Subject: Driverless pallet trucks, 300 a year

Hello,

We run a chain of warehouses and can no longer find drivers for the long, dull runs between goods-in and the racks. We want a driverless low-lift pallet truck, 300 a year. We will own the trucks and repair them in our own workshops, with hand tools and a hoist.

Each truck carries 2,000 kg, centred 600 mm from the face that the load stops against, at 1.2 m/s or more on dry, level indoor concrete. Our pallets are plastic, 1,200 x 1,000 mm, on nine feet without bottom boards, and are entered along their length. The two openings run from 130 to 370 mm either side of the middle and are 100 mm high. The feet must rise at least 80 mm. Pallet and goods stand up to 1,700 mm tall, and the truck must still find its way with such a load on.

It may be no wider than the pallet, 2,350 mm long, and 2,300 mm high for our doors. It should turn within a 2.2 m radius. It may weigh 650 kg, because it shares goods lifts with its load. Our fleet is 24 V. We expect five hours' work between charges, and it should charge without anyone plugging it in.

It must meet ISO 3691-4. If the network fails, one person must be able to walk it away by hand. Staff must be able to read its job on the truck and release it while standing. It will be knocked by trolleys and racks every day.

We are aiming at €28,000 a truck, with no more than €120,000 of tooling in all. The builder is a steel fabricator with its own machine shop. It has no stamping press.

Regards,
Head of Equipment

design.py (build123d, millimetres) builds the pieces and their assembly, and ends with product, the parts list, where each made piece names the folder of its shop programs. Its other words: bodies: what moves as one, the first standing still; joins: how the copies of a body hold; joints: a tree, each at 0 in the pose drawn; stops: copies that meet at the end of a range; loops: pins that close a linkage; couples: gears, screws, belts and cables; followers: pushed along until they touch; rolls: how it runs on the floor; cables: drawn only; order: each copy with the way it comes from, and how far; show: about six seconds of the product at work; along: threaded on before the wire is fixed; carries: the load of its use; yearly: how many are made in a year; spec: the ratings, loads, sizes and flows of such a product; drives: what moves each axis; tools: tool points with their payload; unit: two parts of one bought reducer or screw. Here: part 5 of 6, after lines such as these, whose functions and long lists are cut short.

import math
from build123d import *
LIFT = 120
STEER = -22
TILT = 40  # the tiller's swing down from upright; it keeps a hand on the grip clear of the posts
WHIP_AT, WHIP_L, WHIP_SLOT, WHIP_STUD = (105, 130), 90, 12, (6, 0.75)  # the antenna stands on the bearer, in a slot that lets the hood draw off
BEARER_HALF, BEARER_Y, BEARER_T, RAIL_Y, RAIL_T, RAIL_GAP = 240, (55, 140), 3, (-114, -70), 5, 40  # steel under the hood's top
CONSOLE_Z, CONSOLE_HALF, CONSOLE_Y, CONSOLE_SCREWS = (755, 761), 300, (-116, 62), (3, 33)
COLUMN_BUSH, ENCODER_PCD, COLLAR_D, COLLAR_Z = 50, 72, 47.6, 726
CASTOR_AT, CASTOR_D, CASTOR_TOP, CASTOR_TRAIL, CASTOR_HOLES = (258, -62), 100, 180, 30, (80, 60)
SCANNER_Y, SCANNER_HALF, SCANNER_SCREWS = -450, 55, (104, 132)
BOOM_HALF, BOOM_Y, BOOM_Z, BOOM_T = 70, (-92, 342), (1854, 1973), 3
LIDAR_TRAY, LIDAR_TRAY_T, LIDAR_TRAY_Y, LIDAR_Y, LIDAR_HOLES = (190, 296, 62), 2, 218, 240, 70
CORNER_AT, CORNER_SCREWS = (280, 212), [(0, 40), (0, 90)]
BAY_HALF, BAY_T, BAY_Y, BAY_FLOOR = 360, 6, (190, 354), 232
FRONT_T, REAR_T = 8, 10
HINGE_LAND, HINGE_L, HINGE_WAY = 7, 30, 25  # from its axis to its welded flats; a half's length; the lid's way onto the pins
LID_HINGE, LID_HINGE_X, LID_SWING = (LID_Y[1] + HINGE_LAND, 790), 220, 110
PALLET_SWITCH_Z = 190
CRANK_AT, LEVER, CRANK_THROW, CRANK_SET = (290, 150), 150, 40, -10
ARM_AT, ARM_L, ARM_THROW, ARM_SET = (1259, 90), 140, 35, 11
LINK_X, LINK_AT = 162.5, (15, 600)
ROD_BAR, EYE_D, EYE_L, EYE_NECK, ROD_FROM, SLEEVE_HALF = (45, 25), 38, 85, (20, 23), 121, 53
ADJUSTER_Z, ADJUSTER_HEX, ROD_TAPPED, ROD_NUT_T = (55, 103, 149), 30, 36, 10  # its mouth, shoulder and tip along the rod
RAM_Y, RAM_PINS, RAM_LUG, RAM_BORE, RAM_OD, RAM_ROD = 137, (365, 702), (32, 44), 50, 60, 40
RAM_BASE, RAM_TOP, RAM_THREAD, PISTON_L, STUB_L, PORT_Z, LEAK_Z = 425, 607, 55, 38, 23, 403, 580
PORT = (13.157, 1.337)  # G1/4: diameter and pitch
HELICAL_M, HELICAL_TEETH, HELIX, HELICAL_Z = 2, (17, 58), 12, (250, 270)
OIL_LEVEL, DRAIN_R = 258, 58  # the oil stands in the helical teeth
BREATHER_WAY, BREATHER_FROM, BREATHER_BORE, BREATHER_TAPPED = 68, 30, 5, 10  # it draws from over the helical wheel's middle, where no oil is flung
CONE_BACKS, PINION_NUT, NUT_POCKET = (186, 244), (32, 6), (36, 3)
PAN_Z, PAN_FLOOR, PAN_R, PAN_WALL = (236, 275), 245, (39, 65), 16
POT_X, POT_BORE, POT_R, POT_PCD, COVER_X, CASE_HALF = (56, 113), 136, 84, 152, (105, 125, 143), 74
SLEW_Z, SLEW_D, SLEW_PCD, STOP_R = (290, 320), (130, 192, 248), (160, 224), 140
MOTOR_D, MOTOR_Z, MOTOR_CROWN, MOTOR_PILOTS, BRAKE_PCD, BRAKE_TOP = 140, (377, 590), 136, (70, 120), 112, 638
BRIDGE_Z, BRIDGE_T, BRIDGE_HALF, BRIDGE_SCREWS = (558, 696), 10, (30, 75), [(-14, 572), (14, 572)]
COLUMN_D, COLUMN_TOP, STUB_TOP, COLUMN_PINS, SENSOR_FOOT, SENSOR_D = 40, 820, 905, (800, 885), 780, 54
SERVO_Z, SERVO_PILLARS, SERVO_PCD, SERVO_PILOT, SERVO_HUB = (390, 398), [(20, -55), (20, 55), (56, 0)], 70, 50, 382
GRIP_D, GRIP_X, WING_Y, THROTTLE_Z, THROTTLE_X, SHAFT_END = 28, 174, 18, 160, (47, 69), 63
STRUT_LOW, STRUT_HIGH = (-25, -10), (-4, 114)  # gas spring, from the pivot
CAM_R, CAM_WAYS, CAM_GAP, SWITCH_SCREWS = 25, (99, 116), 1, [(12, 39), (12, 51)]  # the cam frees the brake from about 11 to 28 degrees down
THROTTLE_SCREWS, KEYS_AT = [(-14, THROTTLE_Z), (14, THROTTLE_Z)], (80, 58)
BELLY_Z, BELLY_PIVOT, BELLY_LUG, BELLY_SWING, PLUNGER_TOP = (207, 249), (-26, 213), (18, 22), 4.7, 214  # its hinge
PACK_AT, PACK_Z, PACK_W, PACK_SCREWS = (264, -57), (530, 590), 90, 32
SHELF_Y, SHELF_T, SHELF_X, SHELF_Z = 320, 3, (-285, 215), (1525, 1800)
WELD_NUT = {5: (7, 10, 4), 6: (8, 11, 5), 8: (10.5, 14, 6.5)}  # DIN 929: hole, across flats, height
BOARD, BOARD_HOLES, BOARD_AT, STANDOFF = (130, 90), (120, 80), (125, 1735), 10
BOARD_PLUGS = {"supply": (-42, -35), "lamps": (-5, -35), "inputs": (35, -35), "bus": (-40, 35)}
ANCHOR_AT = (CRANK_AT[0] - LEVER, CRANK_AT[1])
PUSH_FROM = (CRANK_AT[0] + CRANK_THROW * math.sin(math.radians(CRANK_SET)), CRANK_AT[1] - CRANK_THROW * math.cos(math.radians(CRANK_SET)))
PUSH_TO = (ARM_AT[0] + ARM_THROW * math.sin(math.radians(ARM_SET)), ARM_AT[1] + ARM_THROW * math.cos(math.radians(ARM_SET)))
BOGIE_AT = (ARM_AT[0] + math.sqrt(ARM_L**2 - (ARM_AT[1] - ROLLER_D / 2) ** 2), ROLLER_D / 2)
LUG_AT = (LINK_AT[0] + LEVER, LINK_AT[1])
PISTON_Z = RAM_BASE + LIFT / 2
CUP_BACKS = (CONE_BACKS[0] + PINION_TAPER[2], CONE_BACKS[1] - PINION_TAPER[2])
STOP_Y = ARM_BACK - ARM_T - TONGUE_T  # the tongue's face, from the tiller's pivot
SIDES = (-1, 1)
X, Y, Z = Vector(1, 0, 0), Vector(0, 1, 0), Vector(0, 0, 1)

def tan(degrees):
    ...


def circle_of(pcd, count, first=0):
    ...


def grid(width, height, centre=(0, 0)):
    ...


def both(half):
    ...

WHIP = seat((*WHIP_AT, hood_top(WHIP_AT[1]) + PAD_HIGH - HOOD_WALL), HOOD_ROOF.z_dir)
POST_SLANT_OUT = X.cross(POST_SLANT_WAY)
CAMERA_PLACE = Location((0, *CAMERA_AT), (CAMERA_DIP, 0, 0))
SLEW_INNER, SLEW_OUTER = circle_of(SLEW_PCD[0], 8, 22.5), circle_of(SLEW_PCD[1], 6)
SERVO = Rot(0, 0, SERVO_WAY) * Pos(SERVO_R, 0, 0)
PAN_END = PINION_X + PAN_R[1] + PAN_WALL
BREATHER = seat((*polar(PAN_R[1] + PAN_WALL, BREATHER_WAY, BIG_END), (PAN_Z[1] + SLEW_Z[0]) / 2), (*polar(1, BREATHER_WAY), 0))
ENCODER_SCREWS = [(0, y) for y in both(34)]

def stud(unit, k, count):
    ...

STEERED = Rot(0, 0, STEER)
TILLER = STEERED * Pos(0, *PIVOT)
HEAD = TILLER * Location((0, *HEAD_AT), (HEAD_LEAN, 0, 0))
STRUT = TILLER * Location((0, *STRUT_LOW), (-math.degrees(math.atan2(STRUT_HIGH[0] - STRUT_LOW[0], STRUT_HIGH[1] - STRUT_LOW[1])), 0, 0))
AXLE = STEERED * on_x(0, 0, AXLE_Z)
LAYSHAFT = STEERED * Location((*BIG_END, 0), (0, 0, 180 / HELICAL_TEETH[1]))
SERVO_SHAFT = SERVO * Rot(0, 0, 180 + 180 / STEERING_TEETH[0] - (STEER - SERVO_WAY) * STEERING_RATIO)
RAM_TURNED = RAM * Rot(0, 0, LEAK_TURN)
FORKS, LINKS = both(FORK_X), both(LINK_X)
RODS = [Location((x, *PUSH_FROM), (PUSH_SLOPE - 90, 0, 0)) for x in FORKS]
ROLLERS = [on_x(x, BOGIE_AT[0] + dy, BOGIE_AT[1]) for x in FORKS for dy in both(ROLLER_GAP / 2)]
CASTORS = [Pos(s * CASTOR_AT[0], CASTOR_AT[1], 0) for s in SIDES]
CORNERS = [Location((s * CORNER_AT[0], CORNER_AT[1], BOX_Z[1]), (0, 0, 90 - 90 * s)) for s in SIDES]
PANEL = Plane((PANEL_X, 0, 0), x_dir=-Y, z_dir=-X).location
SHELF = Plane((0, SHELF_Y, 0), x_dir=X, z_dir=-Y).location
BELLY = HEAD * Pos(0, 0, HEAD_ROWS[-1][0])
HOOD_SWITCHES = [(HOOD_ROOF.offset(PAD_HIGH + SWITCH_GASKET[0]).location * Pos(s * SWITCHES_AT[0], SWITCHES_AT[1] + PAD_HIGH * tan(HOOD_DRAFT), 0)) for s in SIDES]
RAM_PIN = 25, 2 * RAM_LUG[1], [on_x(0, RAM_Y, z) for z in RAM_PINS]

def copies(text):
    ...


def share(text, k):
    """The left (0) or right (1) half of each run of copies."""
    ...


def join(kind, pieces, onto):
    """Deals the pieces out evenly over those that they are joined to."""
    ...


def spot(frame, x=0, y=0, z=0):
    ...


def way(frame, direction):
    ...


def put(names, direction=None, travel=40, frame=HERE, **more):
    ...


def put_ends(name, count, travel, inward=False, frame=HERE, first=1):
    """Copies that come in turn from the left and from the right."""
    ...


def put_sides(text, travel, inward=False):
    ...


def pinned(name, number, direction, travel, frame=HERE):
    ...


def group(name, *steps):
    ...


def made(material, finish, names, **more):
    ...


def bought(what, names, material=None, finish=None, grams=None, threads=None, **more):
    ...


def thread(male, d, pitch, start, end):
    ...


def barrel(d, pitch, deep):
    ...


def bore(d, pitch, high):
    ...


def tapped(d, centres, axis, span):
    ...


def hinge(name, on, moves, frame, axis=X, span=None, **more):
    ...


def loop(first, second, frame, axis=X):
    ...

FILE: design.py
def cable(d, colour, *runs):
    """A run is a body and the corners that are tied to it; corners are rounded to 3.5 diameters.
    The corners of a SLACK run are tied half to the body before and half to the one after: they only show how the free loop between two bodies lies."""
    path = []
    for k, (body, *points) in enumerate(runs):
        path += [(runs[k + (1 if 2 * j >= len(points) else -1)][0] if body == SLACK else body, Vector(*p)) for j, p in enumerate(points)]
    ways = [(b[1] - a[1]).normalized() for a, b in zip(path, path[1:])]
    through = [(*path[0], ways[0])]
    for (body, corner), before, after in zip(path[1:], ways, ways[1:]):
        back = max(3.5 * d * tan(before.get_angle(after) / 2), 1)
        through += [(body, corner - before * back, before), (body, corner + after * back, after)]
    through.append((*path[-1], ways[-1]))
    return {"d": d, "finish": f"{colour} rubber", "through": [[body, [round(v, 1) for v in p], [round(v, 3) for v in t]] for body, p, t in through]}


def on(frame, *points):
    return [spot(frame, *p) for p in points]


S235, S355, DC01, C45, MNCR, CRMO = "mild steel S235", "structural steel S355", "steel DC01", "steel C45", "case-hardening steel 16MnCr5", "alloy steel 42CrMo4"
ORANGE, GREY, BLACK, PLASTIC = "#f2570f paint", "#3a3c40 paint", "#1c1c1f paint", "#1c1c1f plastic"
BUSH, SPRING, RACE = "mild steel strip with sintered bronze and PTFE lining", "spring steel", "bearing steel 100Cr6"
BEVEL_SET = "spiral bevel reducer set 6:44, module 2.9, lapped pair"
CASTOR = "sprung swivel castor 100 x 40, polyurethane, 250 kg"
MOTOR = "AC traction motor 24 V 1.5 kW, 2900 rpm"
BRAKE = "fail-safe motor brake 16 N m, 24 V 30 W, bore 20, with release screws"
GEAR_SERVO = "servo motor 24 V 400 W with encoder and planetary reducer 50:1"
SLEWING = "four-point slewing bearing 130 x 248 x 30, sealed"
GAS_SPRING = "gas spring with eyes 6/15, stroke 40, length 128, 260 N"
HINGE = "weld-on hinge 12 x 60"
RING_ENCODER = "absolute hollow-shaft encoder 24 V, bore 40, two outputs"
THROTTLE = "butterfly throttle 5 V, Hall sensor, spring-centred"
BELLY_SWITCH = "plunger switch 16 mm, 2 NC, return spring 10 N, 24 V"
SIDE_NAMES, SLACK = ("left", "right"), "slack"

PIECES = {
    **made(S355, GREY, "Deck, Bulkhead, Web, Upright, Tower plate, Ram lug, Bay front, Spine, Fork, Fork tip, Fork nose, Ram cheek, Head plate, Ram doubler, Link lug, Backrest"),
    **made(S355, GREY, "Upper link, Crank plate, Crank hub, Cross tube, Rod sleeve, Arm cheek, Arm tie, Bogie plate, Ram base"),
    **made(S235, GREY, "Skirt, Castor seat, Pump brace, Steering stop, Finger guard, Bay side, Bay tab, Load stop, Backrest lug, Servo plate"),
    **made(S235, ORANGE, "Console, Hood filler, Hood rail"),
    **made(S235, BLACK, "Bumper band, Bumper tray, Left gusset, Right gusset, Scanner bracket, Scanner cage, Skid keel, Left post, Right post, Left hanger, Right hanger, Corner bracket, Boom foot"),
    **made(S235, BLACK, "Bridge, Column, Socket, Ear, Left arm half, Right arm half, Tiller front, Pivot boss, Grip"),
    **made(S355, BLACK, "Tiller tongue, Scanner skid"),
    **made(DC01, BLACK, "Box shell, Left box side, Right box side, Box frame, Equipment shelf, Door, Door hook, Boom, Boom nose, Lidar tray"),
    **made(DC01, ORANGE, "Lid, Lid end"),
    **made("ABS", ORANGE, "Hood"),
    **made("ABS", "#f2570f plastic", "Hood cup"),
    **made("TPE", "#8c3a22 plastic", "Cup cap"),
    **made("PA6-GF30", PLASTIC, "Tiller head, Head cover"),
    **made("ABS", "#6e1a1c plastic", "Belly button"),
    **made("ABS", "#d9a422 plastic", "Throttle"),
    **made("rubber EPDM", "black rubber", "Boot"),
    **made("acetal (POM)", "white plastic", "Column bush"),
    **made("aluminium 5052-H32", "aluminium", "Electric panel"),
    **made("FR4", "green plastic", "IO board"),
    **made(CRMO, "ground steel", "Link pin, Crank pin, Eye pin, Rod pin, Cheek pin, Ram pin"),
    **made(CRMO, "ground steel", "Arm pin", folder="crank_pin"),
    **made(C45, "zinc steel", "Tiller pin, Ear pin, Strut pin, Roller axle, Servo pillar"),
    **made(C45, "steel", "Pinion cartridge, Inner spacer, Ring gear"),
    **made(DC01, "steel", "Pinion shim"),
    **made(CRMO, "steel", "Wheel shaft"),
    **made(MNCR, "steel", "Motor pinion, Helical wheel, Steering pinion"),
    **made("cast iron", GREY, "Gear case", threads=thread(False, 10, 1, (PAN_END - PAN_WALL, 0, OIL_LEVEL), (PAN_END, 0, OIL_LEVEL))),
    **made(S355, GREY, "Case cover", threads=thread(False, 10, 1, (DRAIN_R, 0, COVER_X[0]), (DRAIN_R, 0, COVER_X[1]))),
    **made(S355, GREY, "Case lid", threads=thread(False, 8, 1, spot(BREATHER), spot(BREATHER, z=-BREATHER_TAPPED))),
    **made(S355, GREY, "Bay rear", threads=thread(False, 18, 1, (0, BAY_Y[1] - REAR_T, PALLET_SWITCH_Z), (0, BAY_Y[1], PALLET_SWITCH_Z))),
    **made(S235, ORANGE, "Hood bearer", threads=thread(False, *WHIP_STUD, spot(WHIP), spot(WHIP, z=-BEARER_T))),
    **made(S355, GREY, "Push rod", threads=thread(False, 20, 1.5, (0, 0, ROD_FROM), (0, 0, ROD_FROM + ROD_TAPPED))),  # left hand, like the adjuster's stud
    **made(CRMO, "zinc steel", "Rod adjuster", threads=thread(False, 20, 1.5, (0, 0, ADJUSTER_Z[0]), (0, 0, ADJUSTER_Z[0] + ROD_TAPPED)) + thread(True, 20, 1.5, (0, 0, ADJUSTER_Z[1] + 3), (0, 0, ADJUSTER_Z[2]))),
    **made(CRMO, "zinc steel", "Rod eye", threads=thread(True, 20, 1.5, (0, 0, EYE_NECK[1]), (0, 0, EYE_L))),
    **made(S355, GREY, "Ram barrel", threads=thread(False, RAM_THREAD, 1.5, (0, 0, RAM_TOP - 13), (0, 0, RAM_TOP))),
    **made(C45, "steel", "Ram head", threads=thread(True, RAM_THREAD, 1.5, (0, 0, RAM_TOP - 14), (0, 0, RAM_TOP - 3))),
    **made(C45, "chrome", "Ram rod", threads=thread(True, 20, 1.5, (0, 0, PISTON_Z + PISTON_L - STUB_L), (0, 0, PISTON_Z + PISTON_L - 3))),
    **made(C45, "steel", "Piston", threads=thread(False, 20, 1.5, (0, 0, PISTON_Z + PISTON_L - STUB_L - 2), (0, 0, PISTON_Z + PISTON_L))),

    **bought("ISO4762 M3x6", "Board screw"),
    **bought("ISO4762 M3x8", "Wing screw"),
    **bought("ISO4026 M4x5", "Collar screw"),
    **bought("ISO4762 M3x16", "Tiller switch screw"),
    **bought("ISO4762 M4x10", "Motor encoder screw, Throttle screw, Strip screw, Corner lidar screw"),
    **bought("ISO4762 M4x12", "Steering encoder screw, Obstacle lidar screw"),
    **bought("ISO4762 M5x10", "Scanner screw, Hinge stop screw, Loop clamp screw"),
    **bought("ISO4762 M5x12", "Lidar screw, Corner screw, Unit screw, Shelf screw"),
    **bought("ISO4762 M6x12", "Cup screw"),
    **bought("ISO4762 M6x16", "Servo screw, Boom screw, Tongue screw"),
    **bought("ISO4762 M6x20", "Bridge screw"),
    **bought("ISO4762 M8x25", "Cover screw, Motor screw"),
    **bought("ISO4762 M6x55", "Brake screw"),
    **bought("ISO4762 M8x16", "Castor screw, Bumper screw, Battery screw, Panel screw"),
    **bought("ISO4762 M8x20", "Console screw, Pack screw"),
    **bought("ISO4762 M8x40", "Slewing screw"),
    **bought("ISO4762 M8x80", "Pillar screw, Ring gear screw"),
    **bought("ISO4762 M10x12", "Stop screw"),
    **bought("ISO4762 M10x20", "Post screw", finish="blackened steel"),
    **bought("ISO4762 M10x25", "Wheel bolt"),
    **bought("ISO7380 M4x10", "Camera screw"),
    **bought("ISO7380 M5x12", "Door screw"),
    **bought("ISO7380 M6x16", "Hood screw, Charging plate screw"),
    **bought("ISO7380 M8x16", "Hanger screw", finish="blackened steel"),
    **bought("ISO10642 M6x20", "Cartridge screw"),
    **bought("ISO10642 M6x25", "Skid screw"),
    **bought("ISO10642 M8x30", "Lid screw, Backrest screw"),
    **bought("TAPPING 3.5x13", "Head screw"),
    **bought("ISO4032 M6", "Screen nut"),
    **bought("ISO4035 M20x1.5", "Rod nut"),  # ISO 8675, the thin nut with a fine pitch
    **bought("ISO2338 4x80", "Belly pin"),
    **bought("ISO2338 8x24", "Lid dowel"),
    **bought("diamond locating pin, hardened and ground, shank 10 m6 x 12, head 7.96 x 12", "Diamond pin", "tool steel O1", "ground steel", 8),
    **bought("BEARING 6204", "Roller inner ring, Roller outer ring"),  # 2RS
    **bought("ORING 131x3", "Cover O-ring"),
    **bought("ORING 48x2", "Head O-ring"),
    **bought("ORING 66x2", "Motor O-ring"),
    **bought("hexagon weld nut DIN 929 M5", "Weld nut, Corner nut", S235, BLACK, 1.7, bore(5, 0.8, WELD_NUT[5][2])),
    **bought("hexagon weld nut DIN 929 M6", "Boom nut", S235, BLACK, 2.5, bore(6, 1, WELD_NUT[6][2])),
    **bought("hexagon weld nut DIN 929 M8", "Hanger nut", S235, BLACK, 5.3, bore(8, 1.25, WELD_NUT[8][2])),
    **bought("slotted locknut DIN 981 KM4, M20x1", "Pinion nut", "steel", "steel", 19, bore(20, 1, PINION_NUT[1])),
    **bought("thin hexagon locknut M20x1.5 LH, left-hand thread", "Adjuster nut", "steel", "zinc steel", 36, bore(20, 1.5, ROD_NUT_T)),
    **bought("panel nut M22x1.5", "Hood switch nut, Mode switch nut", "PA6", "grey plastic", 3, bore(22, 1.5, 6)),
    **bought("sensor nut M12x1", "Photocell nut, Lift switch nut", "brass", "nickel", 4, bore(12, 1, 4)),
    **bought("sensor nut M18x1", "Pallet switch nut", "brass", "nickel", 8, bore(18, 1, 4)),
    **bought("panel nut M12x1", "Lamp nut, Antenna nut", "brass", "nickel", 2.5, bore(12, 1, 3)),
    **bought("weld stud M6 x 12, ISO 13918 PT, steel 4.8, copper plated", "Screen stud", S235, "copper plated steel", 3, thread(True, 6, 1, (0, 0, 2), (0, 0, 12))),
    **bought("hexagon standoff M3 x 10, male and female", "Standoff", "brass", "brass", 2, barrel(3, 0.5, 6) + thread(False, 3, 0.5, (0, 0, STANDOFF - 6), (0, 0, STANDOFF))),
    **bought("circlip DIN 471 for a 6 shaft", "Ear pin clip, Strut pin clip", SPRING, "blackened steel", 0.1, flexible=True),
    **bought("shaft circlip DIN 471 15 x 1, groove 14.3 x 1.1", "Motor clip", SPRING, "blackened steel", 0.7, flexible=True),
    **bought("shaft circlip DIN 471 16 x 1, groove 15.2 x 1.1", "Cheek pin clip, Tiller pin clip", SPRING, "blackened steel", 0.8, flexible=True),
    **bought("shaft circlip DIN 471 20 x 1.2, groove 19 x 1.3", "Link pin clip, Servo clip", SPRING, "blackened steel", 1.3, flexible=True),
    **bought("shaft circlip DIN 471 25 x 1.2, groove 23.9 x 1.3", "Crank pin clip, Arm pin clip, Eye pin clip, Ram pin clip", SPRING, "blackened steel", 1.8, flexible=True),
    **bought("shaft circlip DIN 471 35 x 1.5, groove 33 x 1.6", "Wheel shaft clip", SPRING, "blackened steel", 4, flexible=True),
    **bought("spring pin ISO 8752 5 x 28", "Axle pin", SPRING, "blackened steel", 2.7),
    **bought("spring pin ISO 8752 8 x 50", "Column pin", SPRING, "blackened steel", 12),
    **bought("parallel key DIN6885 A 5 x 5 x 16, steel C45", "Motor key", C45, "steel", 3),
    **bought("parallel key DIN6885 A 6 x 6 x 20, steel C45", "Helical key, Brake key", C45, "steel", 5),
    **bought("parallel key DIN6885 A 6 x 6 x 28, steel C45", "Servo key", C45, "steel", 7.5),
    **bought("parallel key DIN6885 A 10 x 8 x 70, steel 42CrMo4", "Bevel key", CRMO, "steel", 42),
    **bought("shim ring 20 x 28 x 1, steel, DIN 988", "Roller shim", "steel", "steel", 2.4),
    **bought("shim ring 56 x 72 x 0.5, steel, DIN 988", "Cup shim", "steel", "steel", 6),
    **bought("spacer sleeve 6.2 x 10 x 23", "Strut spacer", "PA6", PLASTIC, 1.3),
    **bought("wrapped composite bush 25 x 28 x 25", "Eye bush", BUSH, "tin-plated steel", 23),
    **bought("wrapped composite bush 20 x 23 x 25", "Web bush, Link bush", BUSH, "tin-plated steel", 19),
    **bought("flanged composite bush 25 x 28 x 16.5, flange 35", "Arm bush", BUSH, "tin-plated steel", 19),
    **bought("flanged composite bush 16 x 18 x 12, flange 24", "Bogie bush", BUSH, "tin-plated steel", 6),
    **bought("flanged composite bush 25 x 28 x 21.5, flange 35", "Crank bush, Sleeve bush", BUSH, "tin-plated steel", 24),
    **bought("sintered bronze bush 16 x 22 x 16", "Pivot bush", "sintered bronze", "bronze", 19),
    **bought("taper roller bearing ISO 355 30207", "Taper cup", RACE, "ground steel", 106),
    **bought("taper roller bearing ISO 355 30207", "Taper cone", RACE, "ground steel", 214),
    **bought("taper roller bearing ISO 355 30204", "Pinion outer ring", RACE, "ground steel", 40),
    **bought("taper roller bearing ISO 355 30204", "Pinion inner ring", RACE, "ground steel", 80),
    **bought("rotary shaft seal 45 x 62 x 8, type A, nbr", "Shaft seal", "rubber NBR", "black rubber", 25),
    **bought("hydraulic seal 40 x 50 x 7, symmetric polyurethane u-cup for rod or piston, 400 bar", "Piston seal, Rod seal", "polyurethane rubber", "blue rubber", 5),
    **bought("snap-in wiper ring 40 x 48 x 4/7, nbr", "Wiper", "rubber NBR", "black rubber", 3),
    **bought("split guide ring 47 x 50 x 9.7, PTFE", "Wear strip", "PTFE", "brown plastic", 5, flexible=True),
    **bought("EPDM washer 7 x 14 x 2, self-adhesive", "Hood pad", "rubber EPDM", "black rubber", 0.5),
    **bought("EPDM washer 6.4 x 12 x 1.5", "Hood washer", "rubber EPDM", "black rubber", 0.2),
    **bought("EPDM washer 38 x 62 x 1.2, self-adhesive", "Cup gasket", "rubber EPDM", "black rubber", 2),
    **bought("rubber grommet, hole 22, wall 3", "Post grommet, Box grommet", "rubber EPDM", "black rubber", 1),
    **bought("rubber end bush for tube 40 x 4", "Bridge grommet", "rubber EPDM", "black rubber", 3),
    **bought("rubber grommet, hole 44, wall 8", "Battery grommet", "rubber EPDM", "black rubber", 4),
    **bought("rubber grommet, hole 40, wall 18", "Deck grommet", "rubber EPDM", "black rubber", 5),
    **bought("rubber grommet, hole 30, wall 2", "Boom grommet", "rubber EPDM", "black rubber", 1),
    **bought("rubber grommet, hole 20, wall 8", "Floor grommet", "rubber EPDM", "black rubber", 1.5),
    **bought("rubber grommet, hole 16, wall 8", "Skirt grommet", "rubber EPDM", "black rubber", 1),
    **bought("rubber grommet, hole 14, wall 2", "Roof grommet", "rubber EPDM", "black rubber", 0.5),
    **bought("large washer ISO 7093, 6.4 x 18 x 1.6", "Cup washer, Tongue washer", "steel", "zinc steel", 2.8),
    **bought("plastic washer 5.3 x 25 x 2", "Door washer", "PA6", "#0c0c0e plastic", 1),
    **bought("lined P-clip 40 x 20, DIN 3016", "Loop clamp", "steel", "zinc steel", 35),
    **bought("EPDM washer 22 x 29 x 2.5", "Switch gasket", "rubber EPDM", "black rubber", 0.3),
    **bought("rubber buffer 30 x 30, one stud M8", "Lid buffer", "rubber", "black rubber", 35, barrel(8, 1.25, 10)),
    **bought("tube end plug for tube 80 x 50 x 3", "Post cap, Load stop cap", "LDPE", PLASTIC, 13),
    **bought("snap-in hole plug 18, wall 3", "Post plug", "LDPE", PLASTIC, 0.6),
    **bought("snap-in hole plug 30, wall 6", "Bay plug", "LDPE", "#3a3c40 plastic", 1.8),
    **bought("tube end plug for tube 40 x 5", "Tube plug", "LDPE", PLASTIC, 4),
    **bought("tube end plug for tube 28 x 2", "Grip plug", "LDPE", PLASTIC, 2.5),
    **bought("blank rating plate 105 x 72 x 0.8, self-adhesive", "Data plate", "aluminium", "#d9d9d6 paint", 16),
    **bought("gearbox breather M8x1 taper, with baffle and sintered filter", "Breather", "brass", "brass", 10, barrel(8, 1, 7)),
    **bought("taper plug DIN 906 M10x1", "Oil plug", S235, "zinc steel", 4, barrel(10, 1, 8)),
    **bought("hydraulic adapter R1/4 to G1/4 cone, 400 bar", "Ram fitting", "steel", "zinc steel", 38, barrel(*PORT, 11)),
    **bought("push-in fitting M5, tube 4", "Leak-off fitting", "brass", "nickel", 4, barrel(5, 0.8, 3.5)),
    **bought(HINGE, "Hinge pin half", S235, GREY, 32),
    **bought(HINGE, "Hinge socket half", S235, ORANGE, 19),
    **bought(GAS_SPRING, "Gas spring tube", "steel", "black paint", 45),
    **bought(GAS_SPRING, "Gas spring rod", "steel", "chrome", 20),
    **bought(CASTOR, "Castor plate", "steel", "zinc steel", 750),
    **bought(CASTOR, "Castor fork", "steel", "zinc steel", 1300),
    **bought(CASTOR, "Castor wheel", "polyurethane on cast iron", "#a8621c plastic", 900),
    **bought("load roller 85 x 85 for two 6204, polyurethane on steel, 650 kg", "Load roller", "polyurethane on steel", "#a8621c plastic", 1250),
    **bought("drive wheel 230 x 75, five holes on 80, polyurethane on cast iron, 1000 kg", "Drive wheel", "polyurethane on cast iron", "#a8621c plastic", 6800),
    **bought(BEVEL_SET, "Bevel wheel", MNCR, "steel", 1820),
    **bought(BEVEL_SET, "Bevel pinion", MNCR, "steel", 300, thread(True, 20, 1, (0, 0, HELICAL_Z[1] - 2), (0, 0, HELICAL_Z[1] + PINION_NUT[1] + 1))),
    **bought(SLEWING, "Slewing inner ring", CRMO, "steel", 3900),
    **bought(SLEWING, "Slewing outer ring", CRMO, "steel", 4000, tapped(8, SLEW_OUTER, "Z", (SLEW_Z[0] + 2, SLEW_Z[1]))),

    **bought(MOTOR, "Traction motor", "aluminium and steel", "black paint", 12500, tapped(6, circle_of(BRAKE_PCD, 3), "Z", (MOTOR_Z[1] - 10, MOTOR_Z[1]))
             + [t for s in SIDES for t in tapped(6, BRIDGE_SCREWS, "Y", (s * (MOTOR_CROWN / 2 - 16), s * MOTOR_CROWN / 2))]),
    **bought(MOTOR, "Traction rotor", "steel", "steel", 5500),
    **bought(BRAKE, "Brake", S235, "zinc steel", 2340, tapped(4, ENCODER_SCREWS, "Z", (BRAKE_TOP - 10, BRAKE_TOP))),
    **bought(BRAKE, "Brake disc", "steel hub, aluminium disc with linings", "black paint", 255),
    **bought("safety incremental encoder 24 V, two outputs, for a 20 shaft", "Motor encoder", "aluminium", "aluminium", 150),
    **bought(RING_ENCODER, "Steering encoder", "aluminium", "aluminium", 200, tapped(4, circle_of(ENCODER_PCD, 3), "Z", (CONSOLE_Z[0] - 9, CONSOLE_Z[0]))),
    **bought(RING_ENCODER, "Encoder ring", "steel", "steel", 170, tapped(4, [(0, COLLAR_Z)], "Y", (-COLLAR_D / 2, -COLUMN_D / 2))),
    **bought("hollow steering torque sensor 24 V, 50 N m, overload stops for 300 N m", "Torque sensor", "steel", "zinc steel", 950),
    **bought(GEAR_SERVO, "Steering servo", "aluminium and steel", "black paint", 3500, tapped(6, circle_of(SERVO_PCD, 4, 45), "Z", (SERVO_Z[1], SERVO_Z[1] + 12))),
    **bought(GEAR_SERVO, "Servo shaft", "steel", "steel", 380),
    **bought("hydraulic power pack 24 V 840 W, 1 cc gear pump, 0.7 L tank, relief 160 bar, check valve, normally shut lowering valve with pressure-compensated flow control 5 L/min, start relay", "Power pack", "aluminium and steel", "#8d9096 paint", 7500,
             tapped(8, [(x, sum(PACK_Z) / 2) for x in both(PACK_SCREWS)], "Y", (PACK_W / 2 - 15, PACK_W / 2))),
    **bought("LiFePO4 battery 24 V 210 Ah with fuse 200 A, protection board, thermistors, switched charge port, CAN and lifting eyes", "Battery", "steel case", "#23262b paint", 80000),
    **bought("charging brush plate 24 V 100 A, two poles", "Charging plate", "copper on PA6", "copper", 220),
    **bought("AC motor controller 24 V 180 A with brake, valve and contactor outputs", "Traction controller", "aluminium and PC", PLASTIC, 1700),
    **bought("servo driver 24 V 30 A, CAN", "Steering controller", "aluminium", "blue paint", 600),
    **bought("isolated DC converter 24 V to 24 V, 200 W", "Converter", "aluminium", "aluminium", 450),
    **bought("main contactor 24 V 200 A with three forcibly guided auxiliary contacts, 2 NO and 1 NC", "Contactor", "PA6 and copper", PLASTIC, 420),
    **bought("fuse holder with fuses 150 A, 80 A, 30 A and 10 A", "Fuse holder", "PA6 and copper", "white plastic", 180),
    **bought("fuse block 24 V, ten ways of 1 to 5 A, with a minus bar", "Fuse block", "PA6 and copper", PLASTIC, 200),
    **bought("horn 24 V 1.5 A", "Horn", "steel", "black paint", 190, barrel(8, 1.25, 14)),
    **bought("inductive proximity switch M12, range 4, 24 V", "Lift switch", "brass", "nickel", 22, barrel(12, 1, 35)),
    **bought("inductive proximity switch 8 x 20 x 30, face 8 x 8, range 2, 24 V", "Tiller switch", "PBT", "orange plastic", 14, tapped(3, SWITCH_SCREWS, "Y", (STOP_Y - 7, STOP_Y))),
    **bought("diffuse photocell M12, 24 V", "Tip photocell", "brass", "nickel", 22, barrel(12, 1, 40)),
    **bought("diffuse photocell M18, 24 V", "Pallet switch", "brass", "nickel", 50, barrel(18, 1, 50)),
    **bought("emergency stop button 22 mm, 44 mm head, twist release, 2 NC", "Emergency stop", "PA6", "#b3201a plastic", 55, barrel(22, 1.5, 40)),
    **bought("panel key switch 22 mm, 2 positions, 24 V 10 A", "Key switch", "PA6", PLASTIC, 45, barrel(22, 1.5, 40)),
    **bought("flush key switch 22 mm with plate, 2 positions, 2 contacts, 24 V", "Mode switch", "zinc and PA6", "nickel", 55, barrel(22, 1.5, 40)),
    **bought("snap-in button 22 mm, 2 NC, 24 V", "Pause button", "PA6", "#c9c9c9 plastic", 20),
    **bought("snap-in button 16 mm, momentary, 24 V", "Start button", "PA6", "#c9c9c9 plastic", 8),
    **bought("snap-in button 12 mm, momentary, 24 V", "Lift key", "PA6", "#55585e plastic", 4),
    **bought("snap-in key switch 40 x 20, momentary, 24 V", "Horn key", "PA6", "#d9a422 plastic", 14),
    **bought(THROTTLE, "Throttle unit", "PA6", PLASTIC, 55, tapped(4, THROTTLE_SCREWS, "Y", (7, 16))),
    **bought(THROTTLE, "Throttle shaft", "steel", "steel", 60, [t for s in SIDES for t in tapped(3, [(0, 0)], "X", (s * (SHAFT_END - 8), s * SHAFT_END))]),
    **bought(BELLY_SWITCH, "Belly switch", "PA6", PLASTIC, 12),
    **bought(BELLY_SWITCH, "Belly plunger", "stainless steel", "steel", 9),
    **bought("fanless computer 24 V 45 W with inertial sensor and wireless client, two antenna sockets", "Computer", "aluminium", "aluminium", 2200),
    **bought("flexible whip antenna 2.4 and 5 GHz, stud M6x0.75, with coaxial lead", "Whip antenna", "TPU on brass", "#2e1614 plastic", 12, barrel(*WHIP_STUD, BEARER_T)),
    **bought("low-profile antenna 2.4 and 5 GHz, bulkhead M12x1, with coaxial lead", "Roof antenna", "ASA on brass", PLASTIC, 40, barrel(12, 1, 12)),
    **bought("Ethernet switch 24 V 4 W, 8 ports", "Network switch", "steel", "#55585e paint", 300),
    **bought("safety controller 24 V 6 W, two channels, with speed monitor and Ethernet", "Safety controller", "PA6", "yellow plastic", 450),
    **bought("open-frame touch screen 15.6 inch, 24 V 12 W", "Screen", "steel", "#55585e paint", 2100),
    **bought("open-frame touch screen 15.6 inch, 24 V 12 W", "Screen glass", "glass", "#a9bcec plastic", 300),
    **bought("self-adhesive trim frame for a 15.6 inch panel", "Screen bezel", "ABS", "#0c0c0e plastic", 26),
    **bought("LED light strip 24 V 4 W, 366 long", "Light strip", "aluminium", BLACK, 120),
    **bought("LED light strip 24 V 4 W, 366 long", "Light strip lens", "PC", "#ffe6c8 plastic", 28),
    **bought("LED marker lamp 28 x 14, barrel 12 mm, 24 V 0.5 W", "Nose lamp", "PC", "#5a1418 plastic", 6, barrel(12, 1, 22)),
    **bought("navigation lidar 24 V 10 W, 360 degrees, Ethernet", "Navigation lidar", "aluminium", BLACK, 650, tapped(5, grid(LIDAR_HOLES, LIDAR_HOLES), "Z", (0, 10))),
    **bought("navigation lidar 24 V 10 W, 360 degrees, Ethernet", "Lidar head", "PC", "#c4122f plastic", 180),
    **bought("depth camera 24 V 5 W, Ethernet", "Depth camera", "aluminium", BLACK, 350, [t for s in SIDES for t in tapped(4, [(y, 0) for y in both(10)], "X", (s * (BOOM_HALF - BOOM_T - 9), s * (BOOM_HALF - BOOM_T)))]),
    **bought("obstacle lidar 24 V 3 W, Ethernet", "Obstacle lidar", "PC", PLASTIC, 130),
    **bought("side lidar 24 V 4 W, Ethernet", "Corner lidar", "aluminium", "#3b3540 paint", 480, tapped(4, CORNER_SCREWS, "X", (0, 9))),
    **bought("safety laser scanner 24 V 7 W, 275 degrees, switched fields, two outputs", "Floor scanner", "aluminium", BLACK, 900, [t for s in SIDES for t in tapped(5, [(0, z) for z in SCANNER_SCREWS], "X", (s * (SCANNER_HALF - 10), s * SCANNER_HALF))]),
}

BODIES = {
    "frame": copies("Deck"),
    "steering": copies("Gear case, Taper cup*2, Shaft seal, Case cover, Cover O-ring, Cover screw*4, Cup shim*2, Oil plug*2, Motor O-ring, Pinion outer ring*2, Pinion cartridge, Pinion shim, Cartridge screw*4, "
                       "Case lid, Breather, Lid dowel, Diamond pin, Lid screw*6, Stop screw, Ring gear screw*8, Torque sensor, "
                       "Slewing inner ring, Ring gear, Traction motor, Motor screw*4, Brake, Brake screw*3, Motor encoder, Motor encoder screw*2, Bridge, Bridge grommet, Bridge screw*4, Column, Encoder ring, Collar screw, Socket, "
                       "Column pin*2, Boot, Ear*2, Tiller pin, Tiller pin clip*2, Ear pin, Ear pin clip*2"),
    "wheel": copies("Wheel shaft, Taper cone*2, Bevel key, Bevel wheel, Wheel shaft clip, Drive wheel, Wheel bolt*5"),
    "layshaft": copies("Bevel pinion, Pinion inner ring*2, Inner spacer, Helical key, Helical wheel, Pinion nut"),
    "rotor": copies("Traction rotor, Motor key, Motor pinion, Motor clip, Brake key, Brake disc"),
    "servo shaft": copies("Servo shaft, Servo key, Steering pinion, Servo clip"),
    "tiller": copies("Left arm half, Right arm half, Tiller front, Tiller tongue, Pivot boss*2, Pivot bush*2, Strut pin, Strut pin clip*2, Strut spacer*2, Tiller switch, Tiller switch screw*2, Tiller head, Tongue screw*2, Head cover, "
                     "Grip, Grip plug*2, Tongue washer*2, Head screw*8, Throttle unit, Throttle screw*2, Belly switch, Horn key, Lift key*2"),
    "strut rod": copies("Gas spring rod"),
    "strut tube": copies("Gas spring tube"),
    "throttle": copies("Throttle shaft, Throttle*2, Wing screw*2"),
    "belly button": copies("Belly button, Belly pin"),
    "plunger": copies("Belly plunger"),
    "barrel": copies("Ram barrel, Ram base, Ram head, Rod seal, Wiper, Head O-ring, Ram fitting, Leak-off fitting"),
    "ram": copies("Ram rod, Piston, Piston seal, Wear strip"),
    "crank": copies("Crank plate*4, Crank hub*2, Cross tube, Tube plug*2, Crank bush*4, Link pin*2, Link pin clip*4, Eye pin*2, Eye pin clip*4"),
    "forks": copies("Bay front, Bay rear, Bay side*2, Bay plug*4, Bay tab*4, Spine*4, Fork*2, Fork tip*2, Fork nose*2, Ram cheek*2, Head plate, Ram doubler, Link lug*4, Hinge pin half*2, Lid buffer*2, Battery, Battery screw*2, Battery grommet, Floor grommet, "
                    "Load stop*2, Load stop cap*2, Backrest lug*2, Backrest, Backrest screw*4, Tip photocell*2, Photocell nut*2, Pallet switch, Pallet switch nut, Crank pin*2, Crank pin clip*4, Link pin-5..6, Link pin clip-9..12, Arm pin*2, Arm pin clip*4, Hinge stop screw*2, Ram pin-2, Ram pin clip-3..4"),
    "lid": copies("Lid, Lid end*2, Hinge socket half*2"),
    **{f"roller {k}": copies(f"Load roller-{k}, Roller outer ring-{2 * k - 1}..{2 * k}") for k in range(1, 5)},
    **{f"{side} {name}": copies(share(text, k)) for k, side in enumerate(SIDE_NAMES) for name, text in {
        "link": "Upper link*2, Link bush*2, Link bush-3..4",
        "push rod": "Push rod*2, Rod eye*2, Eye bush*2, Rod nut*2, Rod adjuster*2, Adjuster nut*2, Rod sleeve*2, Sleeve bush*4",
        "arm": "Arm cheek*4, Arm tie*2, Arm bush*4, Rod pin*2, Cheek pin*2, Cheek pin clip*4",
        "bogie": "Bogie plate*4, Bogie bush*4, Roller axle*4, Axle pin*8, Roller shim*8, Roller inner ring*8",
        "castor": "Castor fork*2",
        "castor wheel": "Castor wheel*2"}.items()},
}

PIN_COUNTS = {"Link pin": 6, "Crank pin": 2, "Arm pin": 2, "Eye pin": 2, "Cheek pin": 2, "Ram pin": 2, "Tiller pin": 1, "Ear pin": 1, "Strut pin": 1}
JOINS = [
    *join("weld", "Skirt, Bulkhead, Web*2, Upright*2, Tower plate*4, Ram lug*2, Castor seat*2, Steering stop*2", "Deck"),
    *join("weld", "Castor seat*2", "Skirt"), *join("weld", "Web*2", "Bulkhead"), *join("weld", "Tower plate-4, Upright-2", "Pump brace"),
    *join("weld", "Bumper band, Left gusset, Right gusset, Scanner bracket, Scanner cage, Skid keel*2", "Bumper tray"), *join("weld", "Scanner cage", "Bumper band"),
    *join("weld", "Finger guard*2", "Upright*2"), *join("weld", "Load stop*2", "Bay rear"), *join("weld", "Load stop*2", "Fork*2"), *join("weld", "Backrest lug*2", "Load stop*2"), *join("weld", "Left arm half, Right arm half", "Grip"),
    *join("weld", "Bay rear, Bay side*2, Bay tab*2, Spine*4, Ram cheek*2, Head plate, Ram doubler, Link lug*4", "Bay front"),
    *join("weld", "Bay side*2, Spine*4, Fork*2, Hinge pin half*2", "Bay rear"), *join("weld", "Bay tab-3..4", "Bay side*2"), *join("weld", "Ram cheek*2", "Head plate"),
    *join("weld", "Spine*4", "Fork*2"), *join("weld", "Fork tip*2", "Fork*2"), *join("weld", "Fork nose*2", "Fork*2"), *join("weld", "Fork nose*2", "Fork tip*2"),
    *join("weld", "Lid end*2, Hinge socket half*2", "Lid"),
    *join("weld", "Crank plate*4", "Crank hub*2"), *join("weld", "Crank plate*4", "Cross tube"), *join("weld", "Rod sleeve*2", "Push rod*2"), *join("weld", "Arm cheek*4", "Arm tie*2"),
    *join("weld", "Ram base", "Ram barrel"), *join("weld", "Column", "Bridge"), *join("weld", "Ear*2", "Socket"),
    *join("weld", "Right arm half, Tiller front, Tiller tongue, Pivot boss-1", "Left arm half"), *join("weld", "Tiller front, Tiller tongue, Pivot boss-2", "Right arm half"),
    *join("weld", "Left hanger, Right hanger", "Left post, Right post"), *join("weld", "Left box side, Right box side, Box frame, Equipment shelf", "Box shell"),
    *join("weld", "Left box side, Right box side", "Box frame"), *join("weld", "Door hook, Screen stud*4", "Door"), *join("weld", "Boom foot, Boom nose", "Boom"),
    *join("weld", "Weld nut*16", "Equipment shelf"), *join("weld", "Weld nut-17..18", "Box frame"), *join("weld", "Boom nut*4, Corner nut*4", "Box shell"), *join("weld", "Hanger nut*6", "Left box side, Right box side"),
    *join("weld", "Hood filler, Hood bearer, Hood rail*4", "Console"), *join("weld", "Hood filler", "Hood bearer"),
    # Bushes and spring pins are sold oversize for an H7 hole, and bearing seats are k5 and N7; most are drawn size on size
    *join("press", "Web bush*2", "Web*2"), *join("press", "Link bush*2", "Upper link*2"), *join("press", "Link bush-3..4", "Upper link*2"), *join("press", "Crank bush*4", "Crank hub*2"),
    *join("press", "Eye bush*2", "Rod eye*2"), *join("press", "Sleeve bush*4", "Rod sleeve*2"), *join("press", "Arm bush*4", "Arm cheek*4"), *join("press", "Bogie bush*4", "Bogie plate*4"),
    *join("press", "Pivot bush*2", "Pivot boss*2"), *join("press", "Roller outer ring*8", "Load roller*4"), *join("press", "Axle pin*8", "Roller axle*4"),
    *join("press", "Taper cup-1, Shaft seal, Lid dowel, Diamond pin", "Gear case"), *join("press", "Taper cup-2", "Case cover"), *join("press", "Taper cone*2", "Wheel shaft"),
    *join("press", "Pinion inner ring*2", "Bevel pinion"), *join("press", "Pinion outer ring*2", "Pinion cartridge"), *join("press", "Column pin*2", "Column, Socket"), *join("press", "Column bush", "Console"),
    *join("press", "Grip plug*2", "Grip"), *join("press", "Cup cap*2", "Hood cup*2"), *join("press", "Tube plug*2", "Cross tube"), *join("press", "Bridge grommet", "Column"), *join("press", "Belly pin", "Belly button"),
    *join("press", "Boot", "Socket"),  # stretched on
    *join("glue", "Hood pad*2", "Skirt"), *join("glue", "Cup gasket*2", "Hood"), *join("glue", "Screen bezel, Data plate", "Door"),
    *join("glue", "Light strip lens*2", "Light strip*2"),  # as sold
    *join("snap", "Horn key", "Head cover"), *join("snap", "Lift key*2", "Tiller head"), *join("snap", "Pause button*2", "Left post, Right post"), *join("snap", "Post plug*8", "Left post, Right post"),
    *join("snap", "Bay plug*4", "Bay side*2"), *join("snap", "Start button", "Right box side"),
    *join("press", "Link pin*6", "Crank plate-2..3, Tower plate-2..3, Link lug-1, Link lug-4"), *join("press", "Crank pin*2, Arm pin*2", "Spine-2..3, Spine-2..3"),
    *join("press", "Eye pin*2, Rod pin*2, Cheek pin*2, Ram pin*2, Ear pin", "Crank plate-2..3, Arm cheek-2..3, Arm cheek-2..3, Ram lug-2, Ram cheek-2, Ear-2"),
    *[pair for name, count in PIN_COUNTS.items() for pair in join("snap", f"{name} clip*{2 * count}", f"{name}*{count}")],
    *join("snap", "Wheel shaft clip, Motor clip, Servo clip", "Wheel shaft, Traction rotor, Servo shaft"),
    *join("press", "Post cap-1, Post cap-3", "Left post"), *join("press", "Post cap-2, Post cap-4", "Right post"), *join("press", "Load stop cap*2", "Load stop*2"),
]

JOINTS = [
    hinge("steer", "frame", "steering", Pos(0, 0, SLEW_Z[1]), Z, [-90 - STEER, 90 - STEER]),  # power steering: in hand mode the servo adds 15 times what the torque sensor reads
    hinge("drive", "steering", "wheel", AXLE, Z),
    hinge("layshaft", "steering", "layshaft", LAYSHAFT * Pos(0, 0, CUP_BACKS[1] + 6), Z),
    hinge("rotor", "steering", "rotor", Pos(0, 0, MOTOR_Z[0]), Z),
    hinge("servo", "frame", "servo shaft", SERVO * Pos(0, 0, SERVO_Z[1]), Z),
    hinge("tilt", "steering", "tiller", TILLER, X, [0, TILT], holds_by="hand"),  # let go, the gas spring swings it upright: 7 N m against less than 4.9 of weight at full tilt
    hinge("strut swing", "steering", "strut rod", STRUT),
    {"name": "strut stroke", "type": "slide", "on": "strut rod", "moves": "strut tube", "at": spot(STRUT, z=60), "axis": way(STRUT, Z)},
    hinge("throttle", "tiller", "throttle", HEAD * Pos(0, 0, THROTTLE_Z), X, [-25, 25], holds_by=copies("Throttle unit, Throttle shaft")),
    hinge("belly", "tiller", "belly button", HEAD * Pos(0, *BELLY_PIVOT), -X, [0, BELLY_SWING], holds_by=copies("Belly plunger, Belly button")),  # the switch's spring keeps it up
    {"name": "plunger", "type": "slide", "on": "tiller", "moves": "plunger", "at": spot(BELLY), "axis": way(BELLY, -Z), "range": [0, 2.5]},
    hinge("barrel swing", "frame", "barrel", RAM_PIN[2][0], Z),
    {"name": "lift", "type": "slide", "on": "barrel", "moves": "ram", "at": [0, RAM_Y, RAM_TOP], "axis": [0, 0, 1], "range": list(both(LIFT / 2))},
    hinge("crank", "frame", "crank", Pos(0, *ANCHOR_AT)),
    hinge("heel", "crank", "forks", Pos(0, *CRANK_AT)),
    hinge("lid", "forks", "lid", Pos(0, *LID_HINGE), -X, [0, LID_SWING], holds_by="hand"),  # its weight keeps it shut, and open past centre
    *[hinge(f"roller {k + 1}", f"{SIDE_NAMES[k // 2]} bogie", f"roller {k + 1}", place, Z) for k, place in enumerate(ROLLERS)],
]
for side, x, link, castor in zip(SIDE_NAMES, FORKS, LINKS, CASTORS):
    JOINTS[-4:-4] = [
        hinge(f"{side} link", "frame", f"{side} link", Pos(link, *LINK_AT)),
        hinge(f"{side} push rod", "crank", f"{side} push rod", Pos(x, *PUSH_FROM)),
        hinge(f"{side} arm", "forks", f"{side} arm", Pos(x, *ARM_AT)),
        hinge(f"{side} bogie", f"{side} arm", f"{side} bogie", Pos(x, *BOGIE_AT), X, [-25, 31], holds_by="load"),  # the floor keeps it level
        hinge(f"{side} castor", "frame", f"{side} castor", castor * Pos(0, 0, CASTOR_TOP - 20), Z),
        hinge(f"{side} castor wheel", f"{side} castor", f"{side} castor wheel", castor * Pos(0, CASTOR_TRAIL, CASTOR_D / 2)),
    ]

LOOPS = [
    loop("ram", "forks", Pos(0, RAM_Y, RAM_PINS[1])),
    loop("strut tube", "tiller", TILLER * Pos(0, *STRUT_HIGH)),
    *[loop(f"{side} link", "forks", Pos(x, *LUG_AT)) for side, x in zip(SIDE_NAMES, LINKS)],
    *[loop(f"{side} push rod", f"{side} arm", Pos(x, *PUSH_TO)) for side, x in zip(SIDE_NAMES, FORKS)],
]


def wheel_arm(k):
    """One push rod, and one arm with its bogie."""
    mine, rod, bogie, arm = lambda text: share(text, k), *(f"{SIDE_NAMES[k]} {name}" for name in ("push rod", "bogie", "arm"))
    first, eye = 2 * k + 1, f"{SIDE_NAMES[k]} eye"
    rollers = [group(f"roller {n}", put(f"Load roller-{n}"), put(f"Roller inner ring-{2 * n - 1}, Roller outer ring-{2 * n - 1}", -X, 20), put(f"Roller inner ring-{2 * n}, Roller outer ring-{2 * n}", X, 20)) for n in (first, first + 1)]
    return [
        group(eye, put(mine("Rod eye*2")), put(mine("Eye bush*2"), X, 25), *[put(mine(f"{name}*2"), Z, 45, RODS[k]) for name in ("Rod nut", "Rod adjuster", "Adjuster nut")]),
        group(rod, put(mine("Push rod*2")), put(mine("Rod sleeve*2"), Z, 30, RODS[k]), *put_ends("Sleeve bush", 2, 20, first=first), put(f"@{eye}", -Z, 40, RODS[k])),
        *rollers,
        group(bogie, put(f"Bogie plate-{first}"), put(mine("Roller axle*4"), X, 15), put(f"Roller shim-{4 * k + 1}, Roller shim-{4 * k + 3}", X, 110), put(f"@roller {first}", X, 110), put(f"@roller {first + 1}", X, 110),
              put(f"Roller shim-{4 * k + 2}, Roller shim-{4 * k + 4}", X, 15), put(f"Bogie plate-{first + 1}", X, 15), put(mine("Axle pin*8"), Z, 40), *put_ends("Bogie bush", 2, 15, first=first)),
        group(arm, put(mine("Arm tie*2")), *put_ends("Arm cheek", 2, 15, first=first), *put_ends("Arm bush", 2, 15, first=first),
              put(f"@{bogie}", -Z, 100), *pinned("Cheek pin", k + 1, -X * SIDES[k], 150), put(f"@{rod}", Z, 60), put(mine("Rod pin*2"), -X * SIDES[k], 150)),
    ]


def fork(k):
    mine = lambda text: share(text, k)
    return group(f"{SIDE_NAMES[k]} fork", put(mine("Fork*2")), put(mine("Spine*4"), -Z, 60), put(mine("Fork tip*2"), Z, 20), put(mine("Fork nose*2"), -Z, 50))


TWIST = math.pi * HELICAL_M * HELICAL_TEETH[0] / math.sin(math.radians(HELIX))
ORDER = [
    # Drive frame
    put("Deck"), put("Skirt", -Z), put("Web*2", -Z, 300), put("Bulkhead", Y), put("Castor seat*2", -Z, 300), put("Steering stop*2", -Z, 300),
    put("Upright*2", Z), put("Finger guard*2", Y), put("Tower plate*4", Z), put("Pump brace", -Y), put("Ram lug*2", Z), *put_sides("Web bush*2", 25), put("Deck grommet", Z, 20), put("Skirt grommet", -Y, 15),
    *[group(f"{side} castor", put(share("Castor plate*2, Castor fork*2, Castor wheel*2", k))) for k, side in enumerate(SIDE_NAMES)],
    put("@left castor", -Z, 160), put("@right castor", -Z, 160), put("Castor screw*8", -Z, 20),

    # Drive unit
    group("cartridge", put("Pinion cartridge"), put("Pinion outer ring-1, Pinion inner ring-1", -Z, 20), put("Inner spacer", Z, 60), put("Pinion outer ring-2, Pinion inner ring-2", Z, 25), put("Bevel pinion", -Z, 100),
          put("Helical key", path=[way(LAYSHAFT, X * 6), [0, 0, 40]]), put("Pinion shim", -Z, 100)),
    group("cover", put("Case cover"), put("Cover O-ring", -X, 10, STEERED), put("Cup shim-2", -X, 30, STEERED), put("Taper cup-2", -X, 30, STEERED), put("Oil plug-1", X, 15, STEERED)),
    group("motor", put("Traction motor, Traction rotor"), put("Motor key", X, 10, STEERED), put("Motor pinion", -Z, 30), put("Motor clip", -Z, 6), put("Motor O-ring", -Z, 45)),
    group("column", put("Bridge"), put("Column", Z), put("Bridge grommet", -Z, 15)),
    group("drive unit",
          put("Gear case"), put("Oil plug-2", X, 15, STEERED), put("Cup shim-1", X, 100, STEERED), put("Taper cup-1, Taper cone-1", X, 100, STEERED), put("Shaft seal", -X, 15, STEERED), put("Wheel shaft", -X, 140, STEERED),
          put("Bevel key", path=[way(AXLE, X * 8), way(AXLE, Z * 100)]), put("@cartridge", Z, 130), put("Cartridge screw*4", Z, 50), put("Bevel wheel", X, 100, STEERED),
          put("Taper cone-2", X, 30, STEERED), put("Wheel shaft clip", X, 10, STEERED), put("@cover", X, 40, STEERED), put("Cover screw*4", X, 30, STEERED),
          put("Helical wheel", Z, 40), put("Pinion nut", Z, 10),
          put("Lid dowel, Diamond pin", Z, 20), put("Case lid", Z, 20), put("Lid screw*6", Z), put("Breather", Z, 15, STEERED * BREATHER), put("Stop screw", Z, 15), put("Drive wheel", -X, 100, STEERED), put("Wheel bolt*5", -X, 45, STEERED),
          put("Slewing inner ring, Slewing outer ring", Z), put("Ring gear", Z), put("Ring gear screw*8", Z, 100), put("@motor", Z, 130, lead=TWIST, at=[0, 0, 0]), put("Motor screw*4", Z, 30),
          put("Brake key", X, 10, STEERED), put("Brake, Brake disc", Z, 80), put("Brake screw*3", Z, 60), put("Motor encoder", Z, 25), put("Motor encoder screw*2", Z, 15),
          put("@column", Z, 120), put("Bridge screw*2", -Y, 25, STEERED), put("Bridge screw-3..4", Y, 25, STEERED)),
    put("@drive unit", -Z, 900), put("Slewing screw*6", Z, 45),
    group("servo", put("Servo plate"), put("Steering servo, Servo shaft", Z, 60), put("Servo screw*4", -Z, 20), put("Servo key", X, 10, SERVO_SHAFT), put("Steering pinion", -Z, 50), put("Servo clip", -Z, 8)),
    put("Servo pillar*3", Z), put("@servo", Z, 300), put("Pillar screw*3", Z, 85),

    # Hydraulics and electric panel
    group("piston", put("Piston"), put("Piston seal", -Z, 15), put("Wear strip", Z, 25)),
    group("ram head", put("Ram head"), put("Rod seal", Z, 20), put("Wiper", Z, 10), put("Head O-ring", -Z, 8)),
    group("ram", put("Ram rod"), put("@ram head", -Z, 140), put("@piston", -Z, 25)),
    group("cylinder", put("Ram barrel"), put("Ram base", -Z, 15), put("@ram", Z, 130), put("Ram fitting", X, 15), put("Leak-off fitting", -Y, 8, RAM_TURNED)),
    put("@cylinder", Y, 100), *pinned("Ram pin", 1, X, 95),
    put("Power pack", -Y, 100), put("Pack screw*2", Y, 25),
    group("left link", put("Upper link-1"), put("Link bush-1, Link bush-3", X, 25)), group("right link", put("Upper link-2"), put("Link bush-2, Link bush-4", X, 25)),
    put("@left link", Y, 100), put("@right link", Y, 100), *pinned("Link pin", 3, X, 60), *pinned("Link pin", 4, -X, 60),
    group("panel", put("Electric panel"), put("Traction controller, Steering controller, Converter, Contactor*2, Fuse holder", -X), put("Unit screw*24", -X, 15), put("Lift switch*2", -X, 30), put("Lift switch nut*2", -X, 30),
          put("Loop clamp", -X), put("Loop clamp screw", -X, 15)),
    put("Horn", Z, 20), put("@panel", path=[[-25, 0, 0], [0, 0, 500]]), put("Panel screw*2", -X, 20),

    # Fork frame and linkage
    fork(0), fork(1), *wheel_arm(0), *wheel_arm(1),
    group("crank", put("Cross tube"), *put_sides("Crank plate-2..3", 60), *put_sides("Crank hub*2", 110), put("Crank plate-1", -X, 70), put("Crank plate-4", X, 70), *put_ends("Crank bush", 4, 25), *put_sides("Tube plug*2", 15)),
    group("linkage", put("@crank"), put("@left arm", Y), put("@right arm", Y), *pinned("Eye pin", 1, X, 65), *pinned("Eye pin", 2, -X, 65)),
    group("lid", put("Lid"), put("Lid end*2", -Z, 70), put("Hinge socket half*2", Y, 20)),
    # The spines are reamed in line before the sides close them in; the weldment is coated before anything is fitted to it
    group("fork weldment",
          put("Bay rear"), put("@left fork", -Z, 150), put("@right fork", -Z, 150), put("Bay front", -Y, 170), put("Ram doubler", Z, 560), *put_sides("Bay side*2", 20), put("Bay tab*4", Z, 160),
          put("Ram cheek*2", -Y), put("Head plate", -Y, 130), put("Link lug*4", -Y), put("Hinge pin half*2", Z, 20), put("Load stop*2", Y), *put_sides("Backrest lug*2", 40)),
    group("fork frame",
          put("@fork weldment"), put("Load stop cap*2", Z, 20), put("Lid buffer*2", Z, 15), put("Tip photocell*2", Y, 45), put("Pallet switch", Y, 55),
          put("Photocell nut*2", path=[[0, -40, 0], [0, 0, -40]]), put("Pallet switch nut", -Y, 50), put("Battery grommet", -Y, 15), put("Floor grommet", Z, 15),
          put("@linkage", -Z, 150), *pinned("Crank pin", 1, X, 180), *pinned("Crank pin", 2, -X, 180), *pinned("Arm pin", 1, X, 180), *pinned("Arm pin", 2, -X, 180)),
    put("@fork frame", Y, 200), *pinned("Link pin", 1, X, 65), *pinned("Link pin", 2, -X, 65),
    *pinned("Link pin", 5, -X, 240), *pinned("Link pin", 6, X, 240), *pinned("Ram pin", 2, X, 420), *put_sides("Bay plug*4", 15),
    put("Battery", Z, 600), put("Battery screw*2", Z, 20),
    put("@lid", path=[[HINGE_WAY, 0, 0], [0, 0, 70]], turn={"at": [0, *LID_HINGE], "axis": [-1, 0, 0], "angle": 90}), put("Hinge stop screw*2", Z, 20),
    put("Backrest", Y, 100), put("Backrest screw*4", Y, 40),

    # Console and bumper
    group("console", put("Console"), put("Hood bearer", Z), put("Hood filler", Z), put("Hood rail*4", Z), put("Column bush", Z, 10), put("Steering encoder, Encoder ring", -Z, 10), put("Steering encoder screw*3", Z, 15),
          put("Whip antenna", Z, 10, WHIP)),
    put("@console", Z, 190), put("Console screw*4", Z, 25), put("Collar screw", -Y, 10, STEERED),
    group("bumper", put("Bumper tray"), put("Bumper band", Z, 30), put("Left gusset, Right gusset, Scanner bracket", -Z), put("Skid keel*2", -Z), put("Scanner cage", -Z, 80),
          put("Floor scanner", -Z, 100), *put_sides("Scanner screw*4", 40), put("Scanner skid", -Z, 20), put("Skid screw*4", -Z, 30)),
    put("@bumper", -Y, 120), put("Bumper screw*6", -Y, 20), put("Charging plate", -X, 15), put("Charging plate screw*2", -X, 20), put("Hood pad*2", -Y, 10),

    # Tiller
    group("socket", put("Socket"), put("Ear*2", Z)),
    put("Torque sensor", Z, 50), put("@socket", Z, 50), put("Column pin*2", X, 60, STEERED), put("Boot", Z, 170),
    put("Gas spring rod, Gas spring tube", Z, 60, STRUT), *pinned("Ear pin", 1, X, 40, STEERED),
    group("throttle", put("Throttle unit, Throttle shaft"), *put_ends("Throttle", 2, 25, frame=HEAD), *put_ends("Wing screw", 2, 15, frame=HEAD)),
    group("cover and key", put("Head cover"), put("Horn key", -Y, 25, HEAD)),
    group("head", put("Tiller head"), put("Belly switch, Belly plunger", -Y, 20, HEAD), put("@throttle", -Y, 80, HEAD), put("Throttle screw*2", Y, 50, HEAD), put("Lift key*2", Y, 15, HEAD)),
    group("arm", put("Left arm half"), put("Right arm half", X, 20, TILLER), put("Tiller tongue", Z, 200), *put_ends("Pivot boss", 2, 20, frame=TILLER), put("Tiller front", -Y, 30, TILLER), put("Grip", Z, 50, HEAD),
          *put_ends("Pivot bush", 2, 20, frame=TILLER), *put_ends("Grip plug", 2, 15, True, HEAD), put("Tiller switch", path=[way(TILLER, (-10, -2, 0)), [0, 0, -100]]), put("Tiller switch screw*2", Y, 20, TILLER)),
    put("@arm", Z, 160), *pinned("Tiller pin", 1, X, 75, TILLER), put("Strut spacer*2", path=[way(HEAD, (0, -13, 12)), way(HEAD, Z * 70)]), *pinned("Strut pin", 1, X, 70, TILLER),
    put("@head", Y, 120, HEAD), put("Tongue washer*2", Y, 30, HEAD), put("Tongue screw*2", Y, 40, HEAD), put("@cover and key", -Y, 60, HEAD), put("Head screw*8", -Y, 55, HEAD),
    put("Belly button", Z, 45, HEAD), put("Belly pin", X, 90, HEAD),

    # Gantry
    *[group(f"{side} post", put(f"{side.title()} post"), put(f"{side.title()} hanger", -X * s), put(f"Post cap-{k + 1}", -Z, 20), put(f"Post cap-{k + 3}", Z, 20), put(f"Pause button-{k + 1}", POST_SLANT_OUT),
            put(f"Post grommet-{2 * k + 1}..{2 * k + 2}", -X * s, 10))
      for k, (s, side) in enumerate(zip(SIDES, SIDE_NAMES))],
    put("@left post", -X), put("@right post", X), *put_sides("Post screw*8", 75), *put_sides("Post plug*8", 10),
    group("boom", put("Boom"), put("Boom nose", -Y), put("Boom foot", -Z), put("Nose lamp*2", -Y, 25), put("Lamp nut*2", Y, 25), put("Lidar tray", Z), put("Navigation lidar, Lidar head", Z, 70),
          put("Lidar screw*4", -Z, 130), put("Depth camera", -Y, 90, CAMERA_PLACE), *put_sides("Camera screw*4", 15)),
    *[group(f"{side} corner", put(f"Corner bracket-{k + 1}"), put(f"Corner lidar-{k + 1}", X, 20, CORNERS[k]), put(share("Corner lidar screw*4", k), -X, 15, CORNERS[k])) for k, side in enumerate(SIDE_NAMES)],
    group("shelf", put("Equipment shelf"), put("Weld nut*16", Y, 10)), group("door frame", put("Box frame"), put("Weld nut-17..18", Y, 10)),
    *[group(f"{side} box side", put(f"{side.title()} box side"), put(share("Hanger nut*6", k), -X * SIDES[k], 10)) for k, side in enumerate(SIDE_NAMES)],
    group("box", put("Box shell"), put("Boom nut*4, Corner nut*4", -Z, 10), put("@shelf", -Y, 200), put("@left box side", -X), put("@right box side", X), put("@door frame", -Y),
          *put_sides("Box grommet*2", 10), put("Roof grommet*2, Boom grommet", Z, 10), put("Light strip-1, Light strip lens-1", -X), put("Light strip-2, Light strip lens-2", X), *put_sides("Strip screw*4", 25),
          put("Start button", X, 30), put("@boom", Z, 60), put("Boom screw*4", Z, 200), put("@left corner", Z), put("@right corner", Z), put("Corner screw*4", Z, 20),
          put("Roof antenna", Z, 20), put("Antenna nut", -Z, 15)),
    put("@box", -Y, 200), *put_sides("Hanger screw*6", 20),
    put("Computer, Network switch, Safety controller, Fuse block", -Y, 200), put("Shelf screw*16", -Y, 200), put("Standoff*4", -Y, 200), put("IO board", -Y, 200), put("Board screw*4", -Y, 200),
    group("door", put("Door"), put("Door hook", Y), put("Screen stud*4", Y), put("Screen, Screen glass", Y), put("Screen nut*4", Y, 15), put("Mode switch", -Y, 45), put("Mode switch nut", Y),
          put("Screen bezel, Data plate", -Y, 10)),
    put("@door", path=[[14, 0, 0], [0, -60, 0]]), put("Door washer*2", -Y, 10), put("Door screw*2", -Y, 15), put("Obstacle lidar", -Z), put("Obstacle lidar screw*2", -Z, 15),

    # The hood goes on last, and comes off by its four screws
    group("hood", put("Hood"), put("Switch gasket*2", Z, 10), put("Key switch, Emergency stop", Z, 45, HOOD_SWITCHES[0]), put("Hood switch nut*2", -Z, 40, HOOD_SWITCHES[0])),
    put("@hood", -Y, 400), put("Hood washer*2", -Y, 10), put("Hood screw*2", -Y, 20), put("Cup gasket*2", Z, 10), put("Hood cup*2", Z, 70), put("Cup washer*2", Z, 80), put("Cup screw*2", Z, 80), put("Cup cap*2", Z, 12),
]


def terminal(unit, k, count):
    return spot(PANEL * Pos(*unit[0]), *stud(unit, k, count), unit[1][2] + 6)


def plug(name):
    return spot(SHELF * Pos(*BOARD_AT), *BOARD_PLUGS[name], STANDOFF + 1.6)


def port(unit, side, k, row=0):
    """The last corners of a lead into the left or the right side of a unit in the box."""
    (x, z), (wide, high, _) = unit
    x, y, z = x + side * (wide / 2 - 14), SHELF_Y - 20 - 15 * row, z - high / 2 + 10 * (k + 1)
    return (x + side * 22, 232, z), (x + side * 22, y, z), (x, y, z)
